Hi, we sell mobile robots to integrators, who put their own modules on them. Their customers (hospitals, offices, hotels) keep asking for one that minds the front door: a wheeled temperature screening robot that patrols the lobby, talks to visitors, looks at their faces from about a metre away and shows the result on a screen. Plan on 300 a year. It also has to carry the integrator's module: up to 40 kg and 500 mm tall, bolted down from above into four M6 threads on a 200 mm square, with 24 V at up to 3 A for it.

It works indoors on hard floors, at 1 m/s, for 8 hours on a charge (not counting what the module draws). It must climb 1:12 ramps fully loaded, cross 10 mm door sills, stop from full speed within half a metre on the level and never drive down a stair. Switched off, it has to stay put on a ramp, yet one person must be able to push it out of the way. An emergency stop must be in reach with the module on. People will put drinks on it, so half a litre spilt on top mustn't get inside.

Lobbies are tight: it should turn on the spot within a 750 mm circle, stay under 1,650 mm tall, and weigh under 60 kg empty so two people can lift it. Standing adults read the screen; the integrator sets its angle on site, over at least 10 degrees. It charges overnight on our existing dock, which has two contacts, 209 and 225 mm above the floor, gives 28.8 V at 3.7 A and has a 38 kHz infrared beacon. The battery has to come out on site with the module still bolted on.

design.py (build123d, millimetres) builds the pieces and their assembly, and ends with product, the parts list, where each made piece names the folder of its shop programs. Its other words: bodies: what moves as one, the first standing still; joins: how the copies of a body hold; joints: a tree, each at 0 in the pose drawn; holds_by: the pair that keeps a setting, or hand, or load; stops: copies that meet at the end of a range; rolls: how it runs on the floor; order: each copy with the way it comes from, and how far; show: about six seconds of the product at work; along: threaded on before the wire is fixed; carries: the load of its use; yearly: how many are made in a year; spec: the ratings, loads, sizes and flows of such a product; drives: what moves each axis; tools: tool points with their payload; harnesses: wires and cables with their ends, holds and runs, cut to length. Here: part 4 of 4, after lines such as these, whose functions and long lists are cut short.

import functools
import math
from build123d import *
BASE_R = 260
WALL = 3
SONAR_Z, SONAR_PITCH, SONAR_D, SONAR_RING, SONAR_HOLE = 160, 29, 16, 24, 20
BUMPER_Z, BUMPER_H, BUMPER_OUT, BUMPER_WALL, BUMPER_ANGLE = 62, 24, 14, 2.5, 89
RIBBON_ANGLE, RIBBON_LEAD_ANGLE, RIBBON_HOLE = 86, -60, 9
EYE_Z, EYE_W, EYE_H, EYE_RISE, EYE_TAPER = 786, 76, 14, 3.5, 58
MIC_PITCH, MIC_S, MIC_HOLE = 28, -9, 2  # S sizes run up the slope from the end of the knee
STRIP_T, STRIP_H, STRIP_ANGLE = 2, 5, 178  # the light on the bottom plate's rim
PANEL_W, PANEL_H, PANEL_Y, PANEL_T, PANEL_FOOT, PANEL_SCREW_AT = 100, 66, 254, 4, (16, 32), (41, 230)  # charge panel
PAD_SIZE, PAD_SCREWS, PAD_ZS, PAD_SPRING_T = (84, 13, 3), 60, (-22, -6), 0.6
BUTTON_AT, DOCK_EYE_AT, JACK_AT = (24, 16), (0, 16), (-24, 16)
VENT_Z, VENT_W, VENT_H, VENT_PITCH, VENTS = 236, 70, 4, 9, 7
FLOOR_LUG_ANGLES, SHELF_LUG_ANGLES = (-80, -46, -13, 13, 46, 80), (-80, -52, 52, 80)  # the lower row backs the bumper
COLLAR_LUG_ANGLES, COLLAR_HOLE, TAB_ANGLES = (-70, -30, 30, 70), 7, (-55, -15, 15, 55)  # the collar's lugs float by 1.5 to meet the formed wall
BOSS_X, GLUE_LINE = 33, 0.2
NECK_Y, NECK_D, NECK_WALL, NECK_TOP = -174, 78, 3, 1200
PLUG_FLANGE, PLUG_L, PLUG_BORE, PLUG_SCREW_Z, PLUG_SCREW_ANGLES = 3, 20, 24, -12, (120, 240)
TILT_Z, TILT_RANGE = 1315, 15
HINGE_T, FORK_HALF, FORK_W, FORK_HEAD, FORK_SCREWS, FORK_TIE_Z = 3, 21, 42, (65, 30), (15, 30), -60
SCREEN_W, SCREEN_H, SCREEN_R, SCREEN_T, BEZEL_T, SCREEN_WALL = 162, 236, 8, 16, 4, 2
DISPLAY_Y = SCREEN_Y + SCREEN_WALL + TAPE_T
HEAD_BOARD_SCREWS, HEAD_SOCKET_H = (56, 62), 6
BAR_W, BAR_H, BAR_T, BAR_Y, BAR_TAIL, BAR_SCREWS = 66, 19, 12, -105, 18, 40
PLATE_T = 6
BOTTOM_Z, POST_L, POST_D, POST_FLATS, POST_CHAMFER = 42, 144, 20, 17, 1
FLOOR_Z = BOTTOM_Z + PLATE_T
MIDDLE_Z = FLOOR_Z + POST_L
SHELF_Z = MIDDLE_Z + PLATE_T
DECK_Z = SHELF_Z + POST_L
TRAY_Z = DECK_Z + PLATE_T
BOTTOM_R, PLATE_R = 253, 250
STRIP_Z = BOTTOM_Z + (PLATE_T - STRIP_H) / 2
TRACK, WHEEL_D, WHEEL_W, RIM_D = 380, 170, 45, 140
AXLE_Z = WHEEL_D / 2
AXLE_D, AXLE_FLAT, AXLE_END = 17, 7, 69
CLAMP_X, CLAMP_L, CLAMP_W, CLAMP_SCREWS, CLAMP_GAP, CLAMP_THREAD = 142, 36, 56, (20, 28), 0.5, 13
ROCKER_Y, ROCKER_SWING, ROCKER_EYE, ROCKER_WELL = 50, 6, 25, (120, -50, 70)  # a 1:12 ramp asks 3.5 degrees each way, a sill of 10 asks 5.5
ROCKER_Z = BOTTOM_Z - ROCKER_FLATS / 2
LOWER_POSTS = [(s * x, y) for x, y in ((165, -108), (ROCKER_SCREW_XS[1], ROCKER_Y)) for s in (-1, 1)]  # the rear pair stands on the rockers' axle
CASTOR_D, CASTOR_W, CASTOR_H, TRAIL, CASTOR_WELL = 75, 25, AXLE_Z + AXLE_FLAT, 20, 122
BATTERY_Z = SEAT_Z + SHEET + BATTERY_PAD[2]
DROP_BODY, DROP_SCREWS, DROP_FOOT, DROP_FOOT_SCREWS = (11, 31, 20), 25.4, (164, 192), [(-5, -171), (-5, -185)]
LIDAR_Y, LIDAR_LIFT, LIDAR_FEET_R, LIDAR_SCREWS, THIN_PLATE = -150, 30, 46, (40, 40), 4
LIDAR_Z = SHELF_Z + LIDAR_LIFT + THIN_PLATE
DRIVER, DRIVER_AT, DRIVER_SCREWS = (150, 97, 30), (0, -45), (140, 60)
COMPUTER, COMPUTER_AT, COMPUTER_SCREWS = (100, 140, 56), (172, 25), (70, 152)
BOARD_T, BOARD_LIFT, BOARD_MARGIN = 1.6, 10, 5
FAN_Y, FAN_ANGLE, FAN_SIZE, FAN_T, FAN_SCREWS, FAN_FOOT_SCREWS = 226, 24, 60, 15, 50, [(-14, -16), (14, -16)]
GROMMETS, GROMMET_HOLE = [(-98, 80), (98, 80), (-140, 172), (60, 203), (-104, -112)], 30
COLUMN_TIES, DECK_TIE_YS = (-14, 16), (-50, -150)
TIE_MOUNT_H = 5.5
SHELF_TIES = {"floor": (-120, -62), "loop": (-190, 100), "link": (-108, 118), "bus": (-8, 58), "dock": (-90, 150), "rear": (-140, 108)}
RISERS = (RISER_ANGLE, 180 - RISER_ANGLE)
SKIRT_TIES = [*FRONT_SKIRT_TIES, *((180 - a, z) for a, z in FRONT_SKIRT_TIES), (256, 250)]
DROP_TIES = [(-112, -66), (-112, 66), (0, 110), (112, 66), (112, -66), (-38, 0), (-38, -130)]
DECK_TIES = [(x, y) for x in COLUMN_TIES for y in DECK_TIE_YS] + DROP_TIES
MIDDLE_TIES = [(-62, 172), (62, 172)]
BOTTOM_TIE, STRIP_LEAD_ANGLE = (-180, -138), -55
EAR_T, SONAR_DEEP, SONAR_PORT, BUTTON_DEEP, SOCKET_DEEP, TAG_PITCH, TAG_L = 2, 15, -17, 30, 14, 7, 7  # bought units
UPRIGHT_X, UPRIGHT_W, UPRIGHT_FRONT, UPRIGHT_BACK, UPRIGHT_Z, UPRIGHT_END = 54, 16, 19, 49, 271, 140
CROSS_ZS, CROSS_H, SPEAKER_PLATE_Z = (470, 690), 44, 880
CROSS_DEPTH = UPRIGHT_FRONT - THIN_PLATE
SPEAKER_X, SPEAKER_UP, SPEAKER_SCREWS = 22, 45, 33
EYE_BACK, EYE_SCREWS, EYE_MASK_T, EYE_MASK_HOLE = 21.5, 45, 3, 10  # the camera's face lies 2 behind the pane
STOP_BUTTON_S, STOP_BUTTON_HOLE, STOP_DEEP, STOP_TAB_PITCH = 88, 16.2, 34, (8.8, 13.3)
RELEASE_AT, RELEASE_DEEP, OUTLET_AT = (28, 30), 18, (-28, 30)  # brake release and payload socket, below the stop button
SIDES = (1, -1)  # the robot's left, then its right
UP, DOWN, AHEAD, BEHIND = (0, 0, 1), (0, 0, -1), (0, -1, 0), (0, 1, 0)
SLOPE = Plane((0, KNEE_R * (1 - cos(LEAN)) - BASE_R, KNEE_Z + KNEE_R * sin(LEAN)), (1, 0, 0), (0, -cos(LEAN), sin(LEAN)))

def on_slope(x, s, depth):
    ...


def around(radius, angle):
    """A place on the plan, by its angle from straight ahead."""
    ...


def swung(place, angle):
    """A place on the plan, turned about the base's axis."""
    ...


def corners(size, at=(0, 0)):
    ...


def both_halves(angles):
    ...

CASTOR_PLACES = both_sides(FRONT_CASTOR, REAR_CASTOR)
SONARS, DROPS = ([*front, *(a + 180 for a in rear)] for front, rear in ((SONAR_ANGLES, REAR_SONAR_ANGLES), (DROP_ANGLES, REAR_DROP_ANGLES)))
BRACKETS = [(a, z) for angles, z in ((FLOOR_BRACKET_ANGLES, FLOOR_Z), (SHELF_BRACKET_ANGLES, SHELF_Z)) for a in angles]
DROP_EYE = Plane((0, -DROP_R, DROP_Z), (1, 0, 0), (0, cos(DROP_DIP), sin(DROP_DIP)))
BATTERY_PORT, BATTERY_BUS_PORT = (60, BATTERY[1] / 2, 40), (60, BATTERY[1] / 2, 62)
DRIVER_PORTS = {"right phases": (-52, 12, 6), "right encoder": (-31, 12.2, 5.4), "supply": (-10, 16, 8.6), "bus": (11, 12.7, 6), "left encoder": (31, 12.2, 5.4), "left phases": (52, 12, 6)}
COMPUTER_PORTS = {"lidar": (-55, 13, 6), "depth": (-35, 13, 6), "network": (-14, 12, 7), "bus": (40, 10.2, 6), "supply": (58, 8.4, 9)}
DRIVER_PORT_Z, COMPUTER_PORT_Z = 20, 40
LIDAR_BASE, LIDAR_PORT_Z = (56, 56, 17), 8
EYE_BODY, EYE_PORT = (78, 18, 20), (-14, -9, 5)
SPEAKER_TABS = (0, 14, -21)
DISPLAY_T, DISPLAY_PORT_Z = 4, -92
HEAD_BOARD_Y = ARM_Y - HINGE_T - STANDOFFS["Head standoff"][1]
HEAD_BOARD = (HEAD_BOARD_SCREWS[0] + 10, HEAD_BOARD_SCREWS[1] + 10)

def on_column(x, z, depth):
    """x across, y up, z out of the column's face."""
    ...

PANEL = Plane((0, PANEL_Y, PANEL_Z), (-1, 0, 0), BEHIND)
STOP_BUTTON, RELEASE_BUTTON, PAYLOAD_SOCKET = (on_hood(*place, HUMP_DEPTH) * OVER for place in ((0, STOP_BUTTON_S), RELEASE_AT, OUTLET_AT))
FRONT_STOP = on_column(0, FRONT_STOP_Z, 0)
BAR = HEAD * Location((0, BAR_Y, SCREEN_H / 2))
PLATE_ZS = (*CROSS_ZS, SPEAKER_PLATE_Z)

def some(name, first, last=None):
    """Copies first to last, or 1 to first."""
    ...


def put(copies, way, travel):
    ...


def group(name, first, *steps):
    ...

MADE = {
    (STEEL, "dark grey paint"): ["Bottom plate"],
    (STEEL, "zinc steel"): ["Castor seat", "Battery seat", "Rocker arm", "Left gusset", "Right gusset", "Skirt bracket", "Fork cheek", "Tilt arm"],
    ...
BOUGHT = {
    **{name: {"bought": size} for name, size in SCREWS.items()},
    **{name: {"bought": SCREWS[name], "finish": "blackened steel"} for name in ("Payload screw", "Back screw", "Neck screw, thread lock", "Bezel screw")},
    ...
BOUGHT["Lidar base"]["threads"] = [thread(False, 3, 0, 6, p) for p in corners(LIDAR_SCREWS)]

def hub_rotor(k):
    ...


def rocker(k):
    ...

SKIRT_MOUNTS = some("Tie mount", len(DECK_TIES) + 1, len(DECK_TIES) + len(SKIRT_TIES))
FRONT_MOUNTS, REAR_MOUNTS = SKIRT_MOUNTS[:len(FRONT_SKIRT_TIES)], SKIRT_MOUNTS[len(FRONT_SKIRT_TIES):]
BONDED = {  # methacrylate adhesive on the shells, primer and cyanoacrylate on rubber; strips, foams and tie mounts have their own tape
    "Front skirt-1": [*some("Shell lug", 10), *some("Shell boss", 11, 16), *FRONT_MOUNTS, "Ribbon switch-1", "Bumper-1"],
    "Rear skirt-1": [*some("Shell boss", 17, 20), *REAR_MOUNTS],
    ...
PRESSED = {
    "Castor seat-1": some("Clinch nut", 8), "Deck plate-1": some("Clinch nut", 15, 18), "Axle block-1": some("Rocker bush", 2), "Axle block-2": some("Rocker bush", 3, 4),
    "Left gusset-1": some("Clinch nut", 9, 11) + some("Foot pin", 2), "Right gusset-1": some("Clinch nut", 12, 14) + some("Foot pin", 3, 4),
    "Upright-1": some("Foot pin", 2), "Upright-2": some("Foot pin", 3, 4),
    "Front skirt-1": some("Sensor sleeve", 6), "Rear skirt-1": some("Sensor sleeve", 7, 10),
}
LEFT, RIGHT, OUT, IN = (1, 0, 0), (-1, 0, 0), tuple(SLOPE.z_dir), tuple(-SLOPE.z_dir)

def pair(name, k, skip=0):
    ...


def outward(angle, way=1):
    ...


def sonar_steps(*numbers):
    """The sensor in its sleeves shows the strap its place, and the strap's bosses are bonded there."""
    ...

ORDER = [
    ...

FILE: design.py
    *(put(f"Shell lug-{k}", outward(a), 40) for k, a in enumerate([*SHELF_LUG_ANGLES, *both_halves(COLLAR_LUG_ANGLES)], 7)), put(some("Lug screw", 7, 10), UP, 180),
    put(some("Lug washer", 8), UP, 20), put(some("Lug screw", 11, 18), UP, 60),
    put(some("Shell boss", 6), AHEAD, 20), put(some("Boss screw", 6), BEHIND, 60), put(some("Shell boss", 7, 10), UP, 20), put(some("Boss screw", 7, 10), IN, 60),
    *(group(f"sonar strap {k}", f"Sonar strap-{k}", put(pair("Shell boss", k, 10), outward(a), 20), put(pair("Boss screw", k, 10), outward(a, -1), 20)) for k, a in enumerate(SONARS, 1)),
    group("front skirt", "Front skirt-1", put(FRONT_MOUNTS, BEHIND, 280), put("Ribbon switch-1", AHEAD, 280), put("Bumper-1", AHEAD, 280), *sonar_steps(1, 2, 3)),
    group("rear skirt", "Rear skirt-1", put(REAR_MOUNTS, AHEAD, 280), *sonar_steps(4, 5)),
    group("column front", "Column front-1", put(some("Seam tab", 4), DOWN, 30), put("Depth window-1", AHEAD, 10),
          put(["Emergency stop body-2", "Emergency stop button-2"], AHEAD, 20), put("Emergency stop nut-2", BEHIND, 40), put("Emergency stop contacts-2", BEHIND, 40)),
    group("rear collar", "Rear collar-1", put(some("Seam tab", 5, 8), DOWN, 30)),
    group("hood", "Hood-1", put("Sound grille-1", BEHIND, 40), put("Neck liner-1", UP, 150)),
    put("@hood", UP, 300),
    # Head
    put("Neck plug-1", UP, 30), *(put(f"Neck screw, thread lock-{k + 1}", outward(a), 20) for k, a in enumerate(PLUG_SCREW_ANGLES)),
    group("fork", "Pivot spacer-1", put("Fork cheek-1", LEFT, 30), put("Fork cheek-2", RIGHT, 30)),

    put("@fork", UP, 20), put(some("Fork screw, thread lock", 4), UP, 150),
    group("camera bar", "Camera housing-1", put("Thermal camera-1", DOWN, 40), put("Camera seal-1", DOWN, 40)),
    group("display", "Screen bezel-1", *(put(copy, BEHIND, 30) for copy in ("Display tape-1", "Touch display-1", "Display tape-2", "Heat spreader-1", "Gap pad-1"))),
    group("screen", "Screen back-1", put(some("Tilt arm", 2), AHEAD, 130), put(some("Arm screw", 4) + some("Head standoff", 4), AHEAD, 40),
          put("Display computer-1", AHEAD, 40), put("@camera bar", BEHIND, 30), put(some("Head screw", 5, 10), AHEAD, 30),
          put("@display", AHEAD, 30), put(some("Bezel screw", 4), BEHIND, 20)),
    put("Friction washer-1", LEFT, 20), put("Friction washer-2", RIGHT, 20), put("@screen", AHEAD, 60),
    group("pivot bolt", "Pivot bolt-1", put("Pivot washer-2", LEFT, 80)), put("@pivot bolt", RIGHT, 130), put("Pivot washer-1", LEFT, 70),
    put("Disc spring-1", LEFT, 70), put("Disc spring-2", LEFT, 70), put("Pivot nut-1", LEFT, 70), put("Stop screw, thread lock-1", LEFT, 70), put("Stop screw, thread lock-2", RIGHT, 70),
    put("Left hinge cover-1", LEFT, 90), put(some("Head screw", 2), LEFT, 70), put("Right hinge cover-1", RIGHT, 90), put(some("Head screw", 3, 4), RIGHT, 70),
    put("Hinge cap-1", LEFT, 40), put("Hinge cap-2", RIGHT, 40),
    # Closing up
    put("@column front", AHEAD, 280), put("@rear collar", BEHIND, 280), put("@front skirt", AHEAD, 280),
    put("@rear skirt", BEHIND, 280), *(put(f"Skirt screw-{k}", outward(a, -1), 20) for k, (a, _) in enumerate(BRACKETS, 1)),
    {"put": ["Column back-1"], "path": [[0, 45, 0], [0, 0, 35], [0, 480, 0]]}, put(some("Back screw", 6), BEHIND, 20),
    group("hood back", "Hood back-1", put(["Emergency stop body-1", "Emergency stop button-1"], IN, 20), put("Emergency stop nut-1", OUT, 40), put("Emergency stop contacts-1", OUT, 40),
          put(["Release button-1", "Payload socket-1"], IN, 40), put(["Release button nut-1", "Payload socket nut-1"], OUT, 40)),
    put("@hood back", BEHIND, 160), put(some("Back screw", 7, 10), IN, 20),
    {"put": ["Deck tray-1"], "path": [[0, 0, 35], [0, 500, 0]]}, *(put(some(name, 4), UP, 40) for name in ("Tray seal", "Tray sleeve", "Payload screw")),
]

# ---- Wiring ----
# Rails, all from the power board:
#   VBAT     25.6 V battery, 20 A fuses in the pack and on the board; charged through the pads or the socket, 5 A each, behind 7 A fuses and diodes
#   VMOT     25.6 V, 15 A fuse, behind the relay: motor driver, 8 A at rated torque and speed, and both brakes, 0.3 A each
#   RELEASE  25.6 V, 1.5 A fuse, straight from VBAT through the release button: both brakes
#   PAYLOAD  25.6 V, 5 A fuse, behind the relay: socket in the hood's back, above any load
#   VSW      25.6 V behind the power button, 4 A fuse: navigation computer (lidar and depth camera on its USB) and both converters
#   +12V     converter, 3 A fuse: display computer (display, thermal camera, loudspeakers, microphone), fan, light ring, relay coil
#   +5V      converter, 1 A fuse: control board, sonars, drop sensors, dock receiver
# Each hub motor has its phases, its encoder and its brake on the motor driver ("Left motor", "Right motor"). Without VMOT the brakes' springs hold
# with 6 N m each; 90 kg on a 1:12 ramp asks 3.1. The driver's brake outputs switch the plus side, and reach the brakes through diodes on the power board.
# While the release button in the hood's back ("Column") is held, both brakes lift through a second pair of diodes, and the robot rolls with 10 to 20 N:
# stopped, switched off, or with the board's main fuse blown. Let go, they close. The robot shuts down with a tenth of its charge left, which lifts them
# for 4 hours; a charger in the socket lifts them too.
# One contact of each stop button ("Column"), the two in series, runs through both boards to the driver's own quick-stop input ("Driver bus"), with no program between:
# it brakes at 1.7 m/s2 and stays level: 0.6 s and 300 mm from 1 m/s on a dry floor. With 40 kg it slides 365 mm at a friction of 0.4, and 445 at 0.3.
# The other contact opens the relay's coil, which drops about 0.6 s later, cuts drives and payload, and so closes the brakes.
# The control board reads the voltage behind the relay, and doesn't start if its contact has stuck.
# On the control board: sonars and bumper ("Front skirt"), rear sonars and the battery's gauge ("Rear skirt", "Rear"), "Drop sensors", "Dock" and "Light";
# CAN joins it to driver, battery and computer. A drop sensor sees an edge 560 mm before the front castors do, and 410 before the rear ones.
# The robot backs, and nears what lidar or sonar see, at 0.2 m/s, from which it stops in 12 mm. Voltage on the pads ends the docking,
# and voltage on the charge socket locks the drives.
def header(board, ref):
    return {"board": f"{board} board-1", "ref": ref}


def end(on, by, at, out, row=None, **more):
    return {"on": on, "by": by, "at": list(at), "out": list(out), **({"row": list(row)} if row else {}), **more}


def tie(on, at, along):
    return {"tie": on, "at": list(at), "along": list(along)}


def breakout(at, along):
    return {"at": list(at), "along": list(along)}


def driver_port(name, by):
    return end("Motor driver-1", by, (DRIVER_PORTS[name][0], DRIVER_AT[1] + DRIVER[1] / 2, SHELF_Z + DRIVER_PORT_Z), BEHIND, LEFT, keyed=f"by a label: driver, {name}")


def computer_port(name, by):
    return end("Navigation computer-1", by, (COMPUTER_AT[0] - COMPUTER[0] / 2, COMPUTER_AT[1] + COMPUTER_PORTS[name][0], SHELF_Z + COMPUTER_PORT_Z), RIGHT, BEHIND)


def wires(a, b, size, amps, *nets):
    """Pin for pin from the ends' first pins on, such as "board.4"; nets: net and colour."""
    def pin(first, k):
        name, number = first.split(".")
        return f"{name}.{int(number) + k}"

    return [[net, pin(a, k), pin(b, k), f"{size} {colour}", amps] for k, (net, colour) in enumerate(map(str.split, nets))]


def lead(name, after, a, b, run, cover=None, **contents):
    return {"name": name, "after": after, "ends": {"a": a, "b": b}, "runs": [{"via": ["a", *run, "b"], **({"cover": cover} if cover else {})}], **contents}


def usb(d, amps):
    return [{"kind": "USB cable", "d": d, "from": "a", "to": "b", "amps": amps}]


def through(grommet):
    return [*GROMMETS[grommet], MIDDLE_Z + PLATE_T / 2]


def motor_harness(k, side, to_brake):
    s = SIDES[k]
    sensors = ("ENC_5V red", "ENC_GND black", "ENC_A white", "ENC_B grey", "HALL_U yellow", "HALL_V green", "HALL_W blue", "NTC brown")
    return {"name": f"{side.title()} motor", "after": BOARDS_IN,
            "ends": {"motor": end(f"Hub motor stator-{k + 1}", "lead", (s * (TRACK / 2 - AXLE_END), 0, AXLE_Z), (-s, 0, 0), pitch=0.5),
                     "phases": driver_port(f"{side} phases", "MR30"), "encoder": driver_port(f"{side} encoder", "JST PHD 2x5"),
                     "brake": {**header("Power", f"J{11 + k}"), "keyed": "by the length of its branch"}},
            "holds": {"y": breakout((s * 62, 56, 228), (-s, -1, 0))},
            "runs": [{"via": ["motor", 232, [s * 93, 26, 95], [s * 92, 55, 130], through(1 - k), "y"], "cover": "sleeve"}, ["y", 48, "phases"], ["y", 64, "encoder"], ["y", *to_brake, "brake"]],
            "wires": wires("motor.1", "phases.1", "AWG16 silicone", 8, "U yellow", "V green", "W blue") + wires("encoder.9", "brake.1", "AWG24 silicone", 0.3, f"LIFT{k + 1} orange")
            + wires("motor.12", "brake.2", "AWG24 silicone", 0.3, f"BRAKE{k + 1} red", "GND black"),
            "cables": [{"kind": "8x0.08 screened cable", "d": 4.6, "from": "motor", "to": "encoder",
                        "cores": [[net, str(pin + 3), str(pin), colour, 0.1] for pin, (net, colour) in enumerate(map(str.split, sensors), 1)]}]}


def sonar_ends(*numbers):
    return {f"sonar{k}": end(f"Ultrasonic sensor-{k}", "JST PH 4", (*around(BASE_R - SONAR_DEEP, SONARS[k - 1]), SONAR_Z + SONAR_PORT), outward(SONARS[k - 1], -1), outward(SONARS[k - 1] + 90),
                             keyed="by the length of its branch") for k in numbers}


def sonar_wires(k, a, b):
    return wires(a, b, "AWG26", 0.02, "+5V red", "GND black", f"PING{k} yellow", f"ECHO{k} white")


def drop_end(k, angle):
    return end(f"Drop sensor-{k}", "JST PH 3", *(swung(v, angle) for v in (DROP_EYE.from_local_coords((0, 0, DROP_BODY[2])), DROP_EYE.z_dir, DROP_EYE.y_dir)), keyed="by the length of its branch")


def to_drop(k):
    """Round the bracket's inner end, and along it to the sensor."""
    return [list(swung((-6, 8 - DROP_FOOT[0], 320), DROPS[k - 1])), f"drop{k}"]


def panel_tags(copy, place, deep):
    return end(copy, "spade 2.8", PANEL.from_local_coords((*place, -deep - TAG_L)), AHEAD, LEFT, pitch=TAG_PITCH)


def hood_tags(copy, place, deep):
    return end(copy, "flag 2.8", (place * Location((0, 0, -deep - TAG_L))).position, SLOPE.y_dir, LEFT, pitch=TAG_PITCH)


BOARDS_IN, LAST_PLUG = "Board screw-1", "@front skirt"
CAN = wires("a.1", "b.1", "AWG24", 0.1, "CANH yellow", "CANL green", "GND black")
STOP_TABS, FRONT_STOP_TABS = ({str(k): list((button * Location((*place, -STOP_DEEP))).position) for k, place in enumerate(corners(STOP_TAB_PITCH), 1)} for button in (STOP_BUTTON, FRONT_STOP))
COLUMN_PLATES = ("Cross plate-1", "Cross plate-2", "Speaker plate-1")
UNDER_SHELF, BUMPER_PLUG, SKIRT_PLUG = MIDDLE_Z - 1.5, [*around(236, RIBBON_LEAD_ANGLE), 105], [-246, 12, SKIRT_TIES[-1][1]]


def shelf_tie(name, radius, along):
    return {name: tie("Middle plate-1", (*SHELF_TIES[name], SHELF_Z + radius), along)}


def ties_under_shelf(places):
    return {f"shelf{k}": tie("Middle plate-1", (*place, UNDER_SHELF), LEFT) for k, place in enumerate(places, 1)}


def skirt_ties(mounts, radii):
    places = dict(zip(SKIRT_MOUNTS, SKIRT_TIES))
    return {f"t{k}": tie(mount, (*around(BASE_R - WALL - GLUE_LINE - TIE_MOUNT_H - radius, a), z), UP if a in RISERS else outward(a + 90))
            for k, (mount, radius) in enumerate(zip(mounts, radii), 1) for a, z in [places[mount]]}


def column_ties(x, radius, plates):
    return {**{f"deck{k}": tie(f"Tie mount-{DECK_TIES.index((x, y)) + 1}", (x, y, DECK_Z - TIE_MOUNT_H - radius), AHEAD) for k, y in enumerate(DECK_TIE_YS, 1)},
            **{f"column{k}": tie(plate, (x, UPRIGHT_FRONT - BASE_R + radius, z), UP) for k, (plate, z) in enumerate(zip(plates, PLATE_ZS), 1)}}


HARNESSES = [
    lead("Battery", BOARDS_IN, header("Power", "J1"), end("Battery-1", "XT60", Vector(BATTERY_PORT) + (0, 0, BATTERY_Z), BEHIND, LEFT, after=LAST_PLUG),
         [215, [52, 176, 268], through(3), [60, 208, 160]], "sleeve", wires=wires("a.1", "b.1", "AWG12 silicone", 16, "GND black", "VBAT red")),
    lead("Driver supply", BOARDS_IN, header("Power", "J2"), driver_port("supply", "XT60"), [120, [14, 66, 262], [-8, 40, 228]],
         wires=wires("a.1", "b.1", "AWG14 silicone", 10, "GND black", "VMOT red")),
    motor_harness(0, "left", [85, [40, 56, 246]]), motor_harness(1, "right", [95, [-25, 54, 240]]),
    lead("Computer supply", BOARDS_IN, header("Power", "J5"), computer_port("supply", "JST VH 2"), [160, [0, 92, 248], [70, 92, 244]], "twisted",
         wires=wires("a.1", "b.1", "AWG20", 0.8, "VSW red", "GND black")),
    lead("Board link", BOARDS_IN, header("Power", "J9"), header("Control", "J1"), [95, [-62, 134, 238], "link", 105, [-150, 88, 238]], "braid", holds=shelf_tie("link", 3.1, RIGHT),
         wires=wires("a.1", "b.1", "AWG22", 0.8, "+5V red", "GND black", "+12V yellow") + wires("a.4", "b.4", "AWG24", 0.01, "DRIVE_ON green", "STOPPED white", "VSENSE blue", "DRIVE_SENSE grey", "CHARGER violet")),
    lead("Driver bus", BOARDS_IN, {**header("Control", "J2"), "keyed": "by a label: control board"}, driver_port("bus", "JST XH 4"), [200, [-115, 16, 244], [-20, 22, 246], [8, 24, 228]], "twisted",
         wires=CAN + wires("a.4", "b.4", "AWG24", 0.01, "STOPPED white")),
    lead("Computer bus", BOARDS_IN, header("Control", "J3"), computer_port("bus", "JST XH 3"), [160, [-118, 60, 238], "bus", 140, [95, 65, 236]], "twisted", holds=shelf_tie("bus", 1.7, LEFT), wires=CAN),
    lead("Fan", BOARDS_IN, header("Power", "J8"), end("Fan frame-1", "lead", swung((15, FAN_Y + FAN_T / 2, VENT_Z + FAN_SIZE / 2), FAN_ANGLE), UP), [130, [-45, 170, 255], [-70, 205, 282]], "twisted",
         wires=wires("a.1", "b.1", "AWG24", 0.12, "+12V red", "GND black")),
    {"name": "Panel", "after": "Pad spring washer-1",
     "ends": {"board": {**header("Power", "J4"), "after": BOARDS_IN}, "button": panel_tags("Power button-1", BUTTON_AT, BUTTON_DEEP), "socket": panel_tags("Charge socket-1", JACK_AT, SOCKET_DEEP),
              **{pole: end(f"Pad screw-{2 * k + 1}", "ring M3", PANEL.from_local_coords((PAD_SCREWS / 2, PAD_ZS[k], -PANEL_T - PAD_SPRING_T)), LEFT, AHEAD) for k, pole in enumerate(("minus", "plus"))}},
     "holds": {"y": breakout((-6, 178, 256), BEHIND)},
     "runs": [{"via": ["board", 46, "y"], "cover": "braid"}, ["y", 37, "button"], ["y", 60, "socket"], ["y", 105, [4, 225, 214], "minus"], ["y", 95, [2, 225, 230], "plus"]],
     "wires": wires("board.1", "button.1", "AWG20 silicone", 2, "VSW orange", "BUTTON red") + wires("board.3", "minus.1", "AWG18 silicone", 5, "GND black")
     + wires("board.4", "plus.1", "AWG18 silicone", 5, "PADS red") + wires("board.5", "socket.1", "AWG18 silicone", 5, "GND black", "JACK red")},
    lead("Dock", BOARDS_IN, header("Control", "J9"), end("Dock receiver-1", "lead", PANEL.from_local_coords((*DOCK_EYE_AT, -SOCKET_DEEP)), AHEAD, LEFT),
         [130, [-128, 100, 232], "dock", 160, [-70, 174, 208], [-15, 195, 222]], "twisted", holds=shelf_tie("dock", 1.5, BEHIND), wires=wires("a.1", "b.1", "AWG26", 0.01, "+5V red", "GND black", "DOCK white")),
    lead("Lidar", "@lidar", computer_port("lidar", "USB-A"), end("Lidar base-1", "USB-C", (0, LIDAR_Y + LIDAR_BASE[1] / 2, LIDAR_Z + LIDAR_PORT_Z), BEHIND, LEFT),
         [140, [25, -52, 238]], cables=usb(3.5, 0.5)),
    lead("Light", BOARDS_IN, header("Control", "J7"), end("LED strip-1", "lead", (*around(BOTTOM_R + STRIP_T / 2, STRIP_LEAD_ANGLE), STRIP_Z + STRIP_H), UP, outward(STRIP_LEAD_ANGLE + 90)),
         [125, [-180, -34, 234], "floor", 170, [-114, -92, 210], through(4), "post", 95, [-160, -130, 66], "bottom", 50, [-202, -144, 62]], "twisted",
         holds={**shelf_tie("floor", 1.5, AHEAD), "post": tie("Frame post-1", Vector(*LOWER_POSTS[0], 125) + (POST_FLATS / 2 + 1.5, 0, 0), DOWN),
                "bottom": tie("Bottom plate-1", (*BOTTOM_TIE, FLOOR_Z + 1.5), RIGHT)}, wires=wires("a.1", "b.1", "AWG24", 0.5, "+12V yellow", "LIGHT blue")),
    {"name": "Drop sensors", "after": "Drop bracket screw, thread lock-1",
     "ends": {"board": {**header("Control", "J5"), "after": "@deck"}, **{f"drop{k}": drop_end(k, a) for k, a in enumerate(DROPS, 1)}},
     "holds": {f"t{k}": tie(f"Tie mount-{DECK_TIES.index(place) + 1}", (*place, DECK_Z - TIE_MOUNT_H - 2), BEHIND if place[0] else LEFT) for k, place in enumerate(DROP_TIES, 1)}
     | {"y": breakout((-140, -8, 295), (1, 0, 1))},
     "runs": [{"via": ["board", 100, "y"], "cover": "braid"}, ["y", 85, "t1", 135, *to_drop(1)], ["y", 95, "t2", 145, *to_drop(5)],
              ["t2", 130, [-80, 84, 332], "t3", 185, [80, 84, 328], [100, 36, 328], "t4", 135, *to_drop(4)], ["t4", 185, [124, 80, 330], [128, 40, 330], "t5", 145, *to_drop(3)],
              ["t2", 150, [-80, 80, 326], [-40, 50, 330], "t6", 135, "t7", 130, *to_drop(2)]],
     "wires": [w for k in range(1, len(DROPS) + 1) for w in wires(f"board.{3 * k - 2}", f"drop{k}.1", "AWG26", 0.03, "+5V red", "GND black", f"DROP{k} white")]},
    # Each skirt is wired on the bench. The front one's plug goes in from the open rear once the skirt is bonded
    {"name": "Front skirt", "after": "@sonar strap 3",
     "ends": {"board": {**header("Control", "J4"), "after": LAST_PLUG}, "bumper": {"by": "JST SM 2", "at": BUMPER_PLUG, "out": UP, "row": LEFT, "mates": "Bumper.a"}, **sonar_ends(1, 2, 3)},
     "holds": skirt_ties(FRONT_MOUNTS, (1.6, 2.2, 2.7, 2.9, 2.9)),
     "runs": [{"via": ["board", 140, [-200, -60, 243], "t5", 46, "t4"], "cover": "braid"}, ["t4", 120, "t3", 135, "t2", 135, "t1", 80, "sonar3"],
              ["t4", 65, "bumper"], ["t3", 80, "sonar1"], ["t2", 80, "sonar2"]],
     "wires": [w for k in (1, 2, 3) for w in sonar_wires(k, f"board.{4 * k - 3}", f"sonar{k}.1")] + wires("board.13", "bumper.1", "AWG26", 0.01, "BUMPER grey", "GND black")},
    # The rear one has a plug at its edge, on a loop that lets the skirt come right off
    {"name": "Rear skirt", "after": "@sonar strap 5",
     "ends": {"plug": {"by": "JST SM 8", "at": SKIRT_PLUG, "out": BEHIND, "row": UP, "mates": "Rear.skirt"}, **sonar_ends(4, 5)},
     "holds": skirt_ties(REAR_MOUNTS, (1.6, 1.6, 2.2, 2.4, 2.4, 2.4)),
     "runs": [["plug", 38, "t6"], {"via": ["t6", 65, "t5", 46, "t4"], "cover": "braid"}, ["t4", 120, "t3", 135, "t2", 135, "t1", 80, "sonar4"], ["t3", 80, "sonar5"]],
     "wires": sonar_wires(4, "plug.1", "sonar4.1") + sonar_wires(5, "plug.5", "sonar5.1")},
    {"name": "Rear", "after": BOARDS_IN,
     "ends": {"board": header("Control", "J8"), "gauge": end("Battery-1", "JST PH 3", Vector(BATTERY_BUS_PORT) + (0, 0, BATTERY_Z), BEHIND, LEFT),
              "skirt": {"by": "JST SM 8", "at": SKIRT_PLUG, "out": AHEAD, "row": UP, "mates": "Rear skirt.plug"}},
     "holds": {**shelf_tie("loop", 2.4, RIGHT), **shelf_tie("rear", 1.5, BEHIND), **ties_under_shelf(MIDDLE_TIES)},
     "runs": [{"via": ["board", 90, [-168, 84, 232], "loop", 260, [-224, 60, 203], [-224, -20, 205], [-234, -48, 228], "skirt"], "cover": "braid"},
              {"via": ["board", 110, [-165, 70, 240], "rear", 165, [-140, 148, 211], through(2), [-110, 174, 178], "shelf1", 126, "shelf2", 70, [82, 182, 174], "gauge"], "cover": "twisted"}],
     "wires": sonar_wires(4, "board.1", "skirt.1") + sonar_wires(5, "board.5", "skirt.5") + wires("board.9", "gauge.1", "AWG26", 0.1, "CANH yellow", "CANL green", "GND black")},
    lead("Bumper", "Ultrasonic sensor-3", {"by": "JST SM 2", "at": BUMPER_PLUG, "out": DOWN, "row": LEFT, "mates": "Front skirt.bumper"},
         end("Ribbon switch-1", "lead", (*around(BASE_R, RIBBON_LEAD_ANGLE), BUMPER_Z), (*around(-1, RIBBON_LEAD_ANGLE), 0), UP, pitch=5), [50],
         wires=wires("a.1", "b.1", "AWG26", 0.01, "BUMPER grey", "GND black")),
    {**lead("Depth camera", "Microphone-1", computer_port("depth", "USB-A"), end("Depth camera-1", "USB-C", (on_column(0, EYE_Z, EYE_BACK) * Location(EYE_PORT)).position, DOWN, LEFT),
            [200, [30, -4, 262], [-10, -8, 310], "deck1", 101, "deck2", 205, [COLUMN_TIES[0], -212, 345], "column1", 221, "column2", 68], cables=usb(4, 0.4)),
     "holds": column_ties(COLUMN_TIES[0], 2.2, COLUMN_PLATES[:2])},
    {"name": "Column", "after": "Fork screw, thread lock-1",
     "ends": {"relay": {**header("Power", "J6"), "keyed": "by a red label: stop"}, "supply": header("Power", "J7"), "network": computer_port("network", "RJ45"),
              "payload": header("Power", "J3"), "outlet": hood_tags("Payload socket-1", PAYLOAD_SOCKET, SOCKET_DEEP),
              "brakes": {**header("Power", "J10"), "keyed": "by a violet label: brake release"}, "release": hood_tags("Release button-1", RELEASE_BUTTON, RELEASE_DEEP),
              "stop": end("Emergency stop contacts-1", "spade 2.8", (STOP_BUTTON * Location((0, 0, -STOP_DEEP))).position, OUT, pins=STOP_TABS),
              "front": end("Emergency stop contacts-2", "spade 2.8", (FRONT_STOP * Location((0, 0, -STOP_DEEP))).position, BEHIND, pins=FRONT_STOP_TABS),
              **{f"speaker{k}": end(f"Loudspeaker-{k}", "spade 2.8", (on_column(s * SPEAKER_X, SPEAKER_PLATE_Z + SPEAKER_UP, CROSS_DEPTH) * Location(SPEAKER_TABS)).position, UP, LEFT, pitch=TAG_PITCH) for k, s in enumerate(SIDES, 1)},
              "microphone": end("Microphone-1", "JST SH 4", on_slope(0, MIC_S - 5, CROSS_DEPTH - 2), -SLOPE.y_dir, LEFT),
              "head": end("Display computer-1", "JST PHD 2x7", (0, NECK_Y + HEAD_BOARD_Y + HEAD_SOCKET_H, TILT_Z), BEHIND, LEFT)},
     "holds": {"y": breakout((COLUMN_TIES[1], 10, 322), AHEAD), "knee": breakout((4, -196, 1015), SLOPE.y_dir), **column_ties(COLUMN_TIES[1], 4.4, COLUMN_PLATES),
               "fork": tie("Fork cheek-1", (FORK_HALF - HINGE_T - 4, NECK_Y, TILT_Z + FORK_TIE_Z), UP)},
     "runs": [["relay", 195, [14, 95, 295], "y"], ["supply", 210, [-22, 100, 290], "y"], ["network", 155, [62, 25, 252], [28, 42, 295], "y"],
              {"via": ["payload", 170, [45, 80, 300], "y"], "cover": "twisted"}, {"via": ["brakes", 205, [28, 105, 300], "y"], "cover": "twisted"},
              {"via": ["y", 62, "deck1", 101, "deck2", 205, [COLUMN_TIES[1], -212, 345], "column1", 221, "column2", 196, [18, -223, EYE_Z], "column3", 146, [8, -219, 925], "knee",
                       250, [0, NECK_Y, 1085], [0, NECK_Y, NECK_TOP - PLUG_L / 2], "fork"], "cover": "braid"},
              ["fork", 145, [6, NECK_Y - 22, TILT_Z - 14], "head"], ["knee", 135, [-14, -165, 1058], [-12, -166, 1092], "stop"],
              ["knee", 110, list(on_slope(-18, 62, 36)), list(on_slope(-34, 68, 40)), "outlet"], ["knee", 110, list(on_slope(20, 62, 36)), list(on_slope(36, 68, 40)), "release"],
              ["speaker1", 95, "knee"], ["speaker2", 95, "knee"], ["microphone", 65, [0, -222, 990], "knee"],
              ["front", 225, [-12, -208, 838], [-10, -212, 875], [-8, -212, 930], "knee"]],
     "wires": wires("relay.1", "stop.1", "AWG24", 0.04, "STOP_FEED orange") + wires("stop.2", "front.1", "AWG24", 0.04, "STOP_LINK orange") + wires("front.2", "relay.2", "AWG24", 0.04, "STOP_RETURN orange")
     + wires("relay.3", "stop.3", "AWG24", 0.04, "STOPPED white") + wires("stop.4", "front.3", "AWG24", 0.04, "STOPPED_LINK white") + wires("front.4", "relay.4", "AWG24", 0.04, "GND black") + wires("supply.1", "head.1", "AWG22 silicone", 1.2, "+12V yellow", "GND black")
     + wires("payload.1", "outlet.1", "AWG18 silicone", 4, "PAYLOAD red") + wires("payload.3", "outlet.2", "AWG18 silicone", 4, "GND black")
     + wires("brakes.1", "release.1", "AWG22 silicone", 0.6, "RELEASE_FEED violet") + wires("brakes.3", "release.2", "AWG22 silicone", 0.6, "RELEASE violet")
     + wires("speaker1.1", "head.7", "AWG26 silicone", 0.6, "LEFT+ red", "LEFT- blue") + wires("speaker2.1", "head.9", "AWG26 silicone", 0.6, "RIGHT+ red", "RIGHT- blue")
     + wires("microphone.1", "head.11", "AWG28 silicone", 0.01, "MIC_3V3 red", "MIC_GND black", "MIC_CLOCK green", "MIC_DATA white"),
     "cables": [{"kind": "Cat6", "d": 3.6, "from": "network", "to": "head",  # 100BASE-TX on RJ45 pins 1, 2, 3 and 6
                 "cores": [["TX+", "1", "3", "white", 0.02], ["TX-", "2", "4", "orange", 0.02], ["RX+", "3", "5", "white", 0.02], ["RX-", "6", "6", "green", 0.02]]}]},
    lead("Display", "Head screw-5", end("Display computer-1", "FFC 30", (0, NECK_Y + HEAD_BOARD_Y - BOARD_T - 1, TILT_Z - HEAD_BOARD[1] / 2), DOWN, LEFT),
         end("Touch display-1", "FFC 30", (0, NECK_Y + DISPLAY_Y + DISPLAY_T + 1, TILT_Z + DISPLAY_PORT_Z), UP, LEFT), [70],
         cables=[{"kind": "FFC 30-way 0.5 pitch", "from": "a", "to": "b", "amps": 0.3}]),
    lead("Thermal camera", "Head screw-5", end("Display computer-1", "JST SH 4", (0, NECK_Y + HEAD_BOARD_Y - BOARD_T - 1.5, TILT_Z + HEAD_BOARD[1] / 2), UP, LEFT),
         end("Thermal camera-1", "lead", (BAR * Location((0, BAR_T / 2 - 1, 2))).position, DOWN, LEFT), [90], "twisted",
         wires=wires("a.1", "b.1", "AWG28", 0.2, "USB_5V red", "USB_D- white", "USB_D+ green", "USB_GND black")),
]

HANDS = ("left", "right")
CASTOR_NAMES = [f"{row} {hand}" for row in ("front", "rear") for hand in HANDS]
product = {
    "name": "Temperature screening service robot",
    "yearly": 300,
    "pieces": {**{name: {"folder": name.lower().replace(" ", "_"), "material": material, "finish": finish} for (material, finish), names in MADE.items() for name in names}, **BOUGHT},
    "bodies": {
        "base": ["Bottom plate-1"],
        **{f"{hand} rocker": rocker(k) for k, hand in enumerate(HANDS, 1)},
        **{f"{hand} wheel": hub_rotor(k) for k, hand in enumerate(HANDS, 1)},
        **{f"{name} fork": [f"Castor fork-{k}"] for k, name in enumerate(CASTOR_NAMES, 1)},
        **{f"{name} castor wheel": [f"Castor wheel-{k}"] for k, name in enumerate(CASTOR_NAMES, 1)},
        "screen": [*some("Tilt arm", 2), "Screen back-1", "Screen bezel-1", *some("Display tape", 2), "Touch display-1", "Display computer-1", "Camera housing-1", "Thermal camera-1",
                   "Heat spreader-1", "Gap pad-1", "Camera seal-1",
                   *some("Arm screw", 4), *some("Bezel screw", 4), *some("Head standoff", 4), *some("Head screw", 5, 10),
                   "Pivot bolt-1", "Pivot nut-1", *some("Pivot washer", 2), *some("Disc spring", 2)],
    },
    "joins": [*([piece, host, "glue"] for host, pieces in BONDED.items() for piece in pieces),
              *([piece, host, "press"] for host, pieces in PRESSED.items() for piece in pieces),
              ["Neck tube-1", "Neck flange-1", "weld"],  # TIG
              ["Hinge cap-1", "Left hinge cover-1", "snap"], ["Hinge cap-2", "Right hinge cover-1", "snap"]],
    "joints": [
        # The rockers give the tyres nearly half of the weight: 227 N empty, 431 N with 40 kg. The robot creeps over a square sill of 8, and takes one of 15
        # at 0.2 m/s. It heels at 55 N m empty and 105 loaded, and stays level with the load's centre 200 to one side, 150 ahead or 120 behind
        *({"name": f"{hand} rocker", "type": "hinge", "on": "base", "moves": f"{hand} rocker", "at": [s * CLAMP_X, ROCKER_Y, ROCKER_Z], "axis": RIGHT, "range": [-ROCKER_SWING, ROCKER_SWING]}
          for s, hand in zip(SIDES, HANDS)),
        *({"name": f"{hand} wheel", "type": "hinge", "on": f"{hand} rocker", "moves": f"{hand} wheel", "at": [s * TRACK / 2, 0, AXLE_Z], "axis": LEFT} for s, hand in zip(SIDES, HANDS)),
        *({"name": f"{name} swivel", "type": "hinge", "on": on, "moves": f"{name} fork", "at": [x, y, CASTOR_H - 10], "axis": UP}
          for name, (x, y), on in zip(CASTOR_NAMES, CASTOR_PLACES, ("base", "base", "left rocker", "right rocker"))),
        *({"name": f"{name} castor", "type": "hinge", "on": f"{name} fork", "moves": f"{name} castor wheel", "at": [x, y + TRAIL, CASTOR_D / 2], "axis": LEFT}
          for name, (x, y) in zip(CASTOR_NAMES, CASTOR_PLACES)),
        # The disc springs press both friction washers with about 970 N: 3.6 N m, against 0.8 N m of weight
        {"name": "screen tilt", "type": "hinge", "on": "base", "moves": "screen", "at": [0, NECK_Y, TILT_Z], "axis": RIGHT, "range": [0, TILT_RANGE], "holds_by": ["Friction washer-1", "Tilt arm-1"]},
    ],
    "stops": [*({"joint": f"{hand} rocker", "at": way * ROCKER_SWING, "between": [f"Rocker arm-{k}", f"Rubber buffer-{k + 1 - way}"]} for k, hand in enumerate(HANDS, 1) for way in SIDES),
              *({"joint": "screen tilt", "at": end, "between": ["Tilt arm-1", "Stop screw, thread lock-1"]} for end in (0, TILT_RANGE))],
    # 672 degrees a second on wheels of 170 is 1 m/s
    "drives": [{"joint": name, "by": [f"Hub motor stator-{k}", f"Hub motor rotor-{k}"], "rated": 5.5, "peak": 12, "speed": 672, "brake": True} for k, name in ((1, "left wheel"), (2, "right wheel"))],
    "tools": [{"on": "Deck tray-1", "at": [0, 0, TRAY_Z + WALL], "payload_kg": 40}],
    "carries": [{"on": ["Deck tray-1"], "newtons": 400}],
    "rolls": {"along": AHEAD, "wheels": [["left wheel", "Tyre-1"], ["right wheel", "Tyre-2"], *([f"{name} castor", f"Castor wheel-{k}"] for k, name in enumerate(CASTOR_NAMES, 1))]},
    "harnesses": HARNESSES,
    "order": ORDER,
    "show": [{"light": True, "seconds": 0.5}, {"move": {"roll": 600}, "seconds": 2}, {"move": {"screen tilt": TILT_RANGE}, "seconds": 1}, {"move": {"screen tilt": 0}, "seconds": 0.8},
             {"move": {f"{name} swivel": 180 for name in CASTOR_NAMES}, "seconds": 0.6}, {"move": {"roll": 300}, "seconds": 2}],
    "spec": {"grams": 50000, "size": [2 * (BASE_R + BUMPER_OUT), None, TILT_Z + SCREEN_H / 2 + BAR_H], "volts": 25.6, "watts": 80, "run_hours": 8},
}
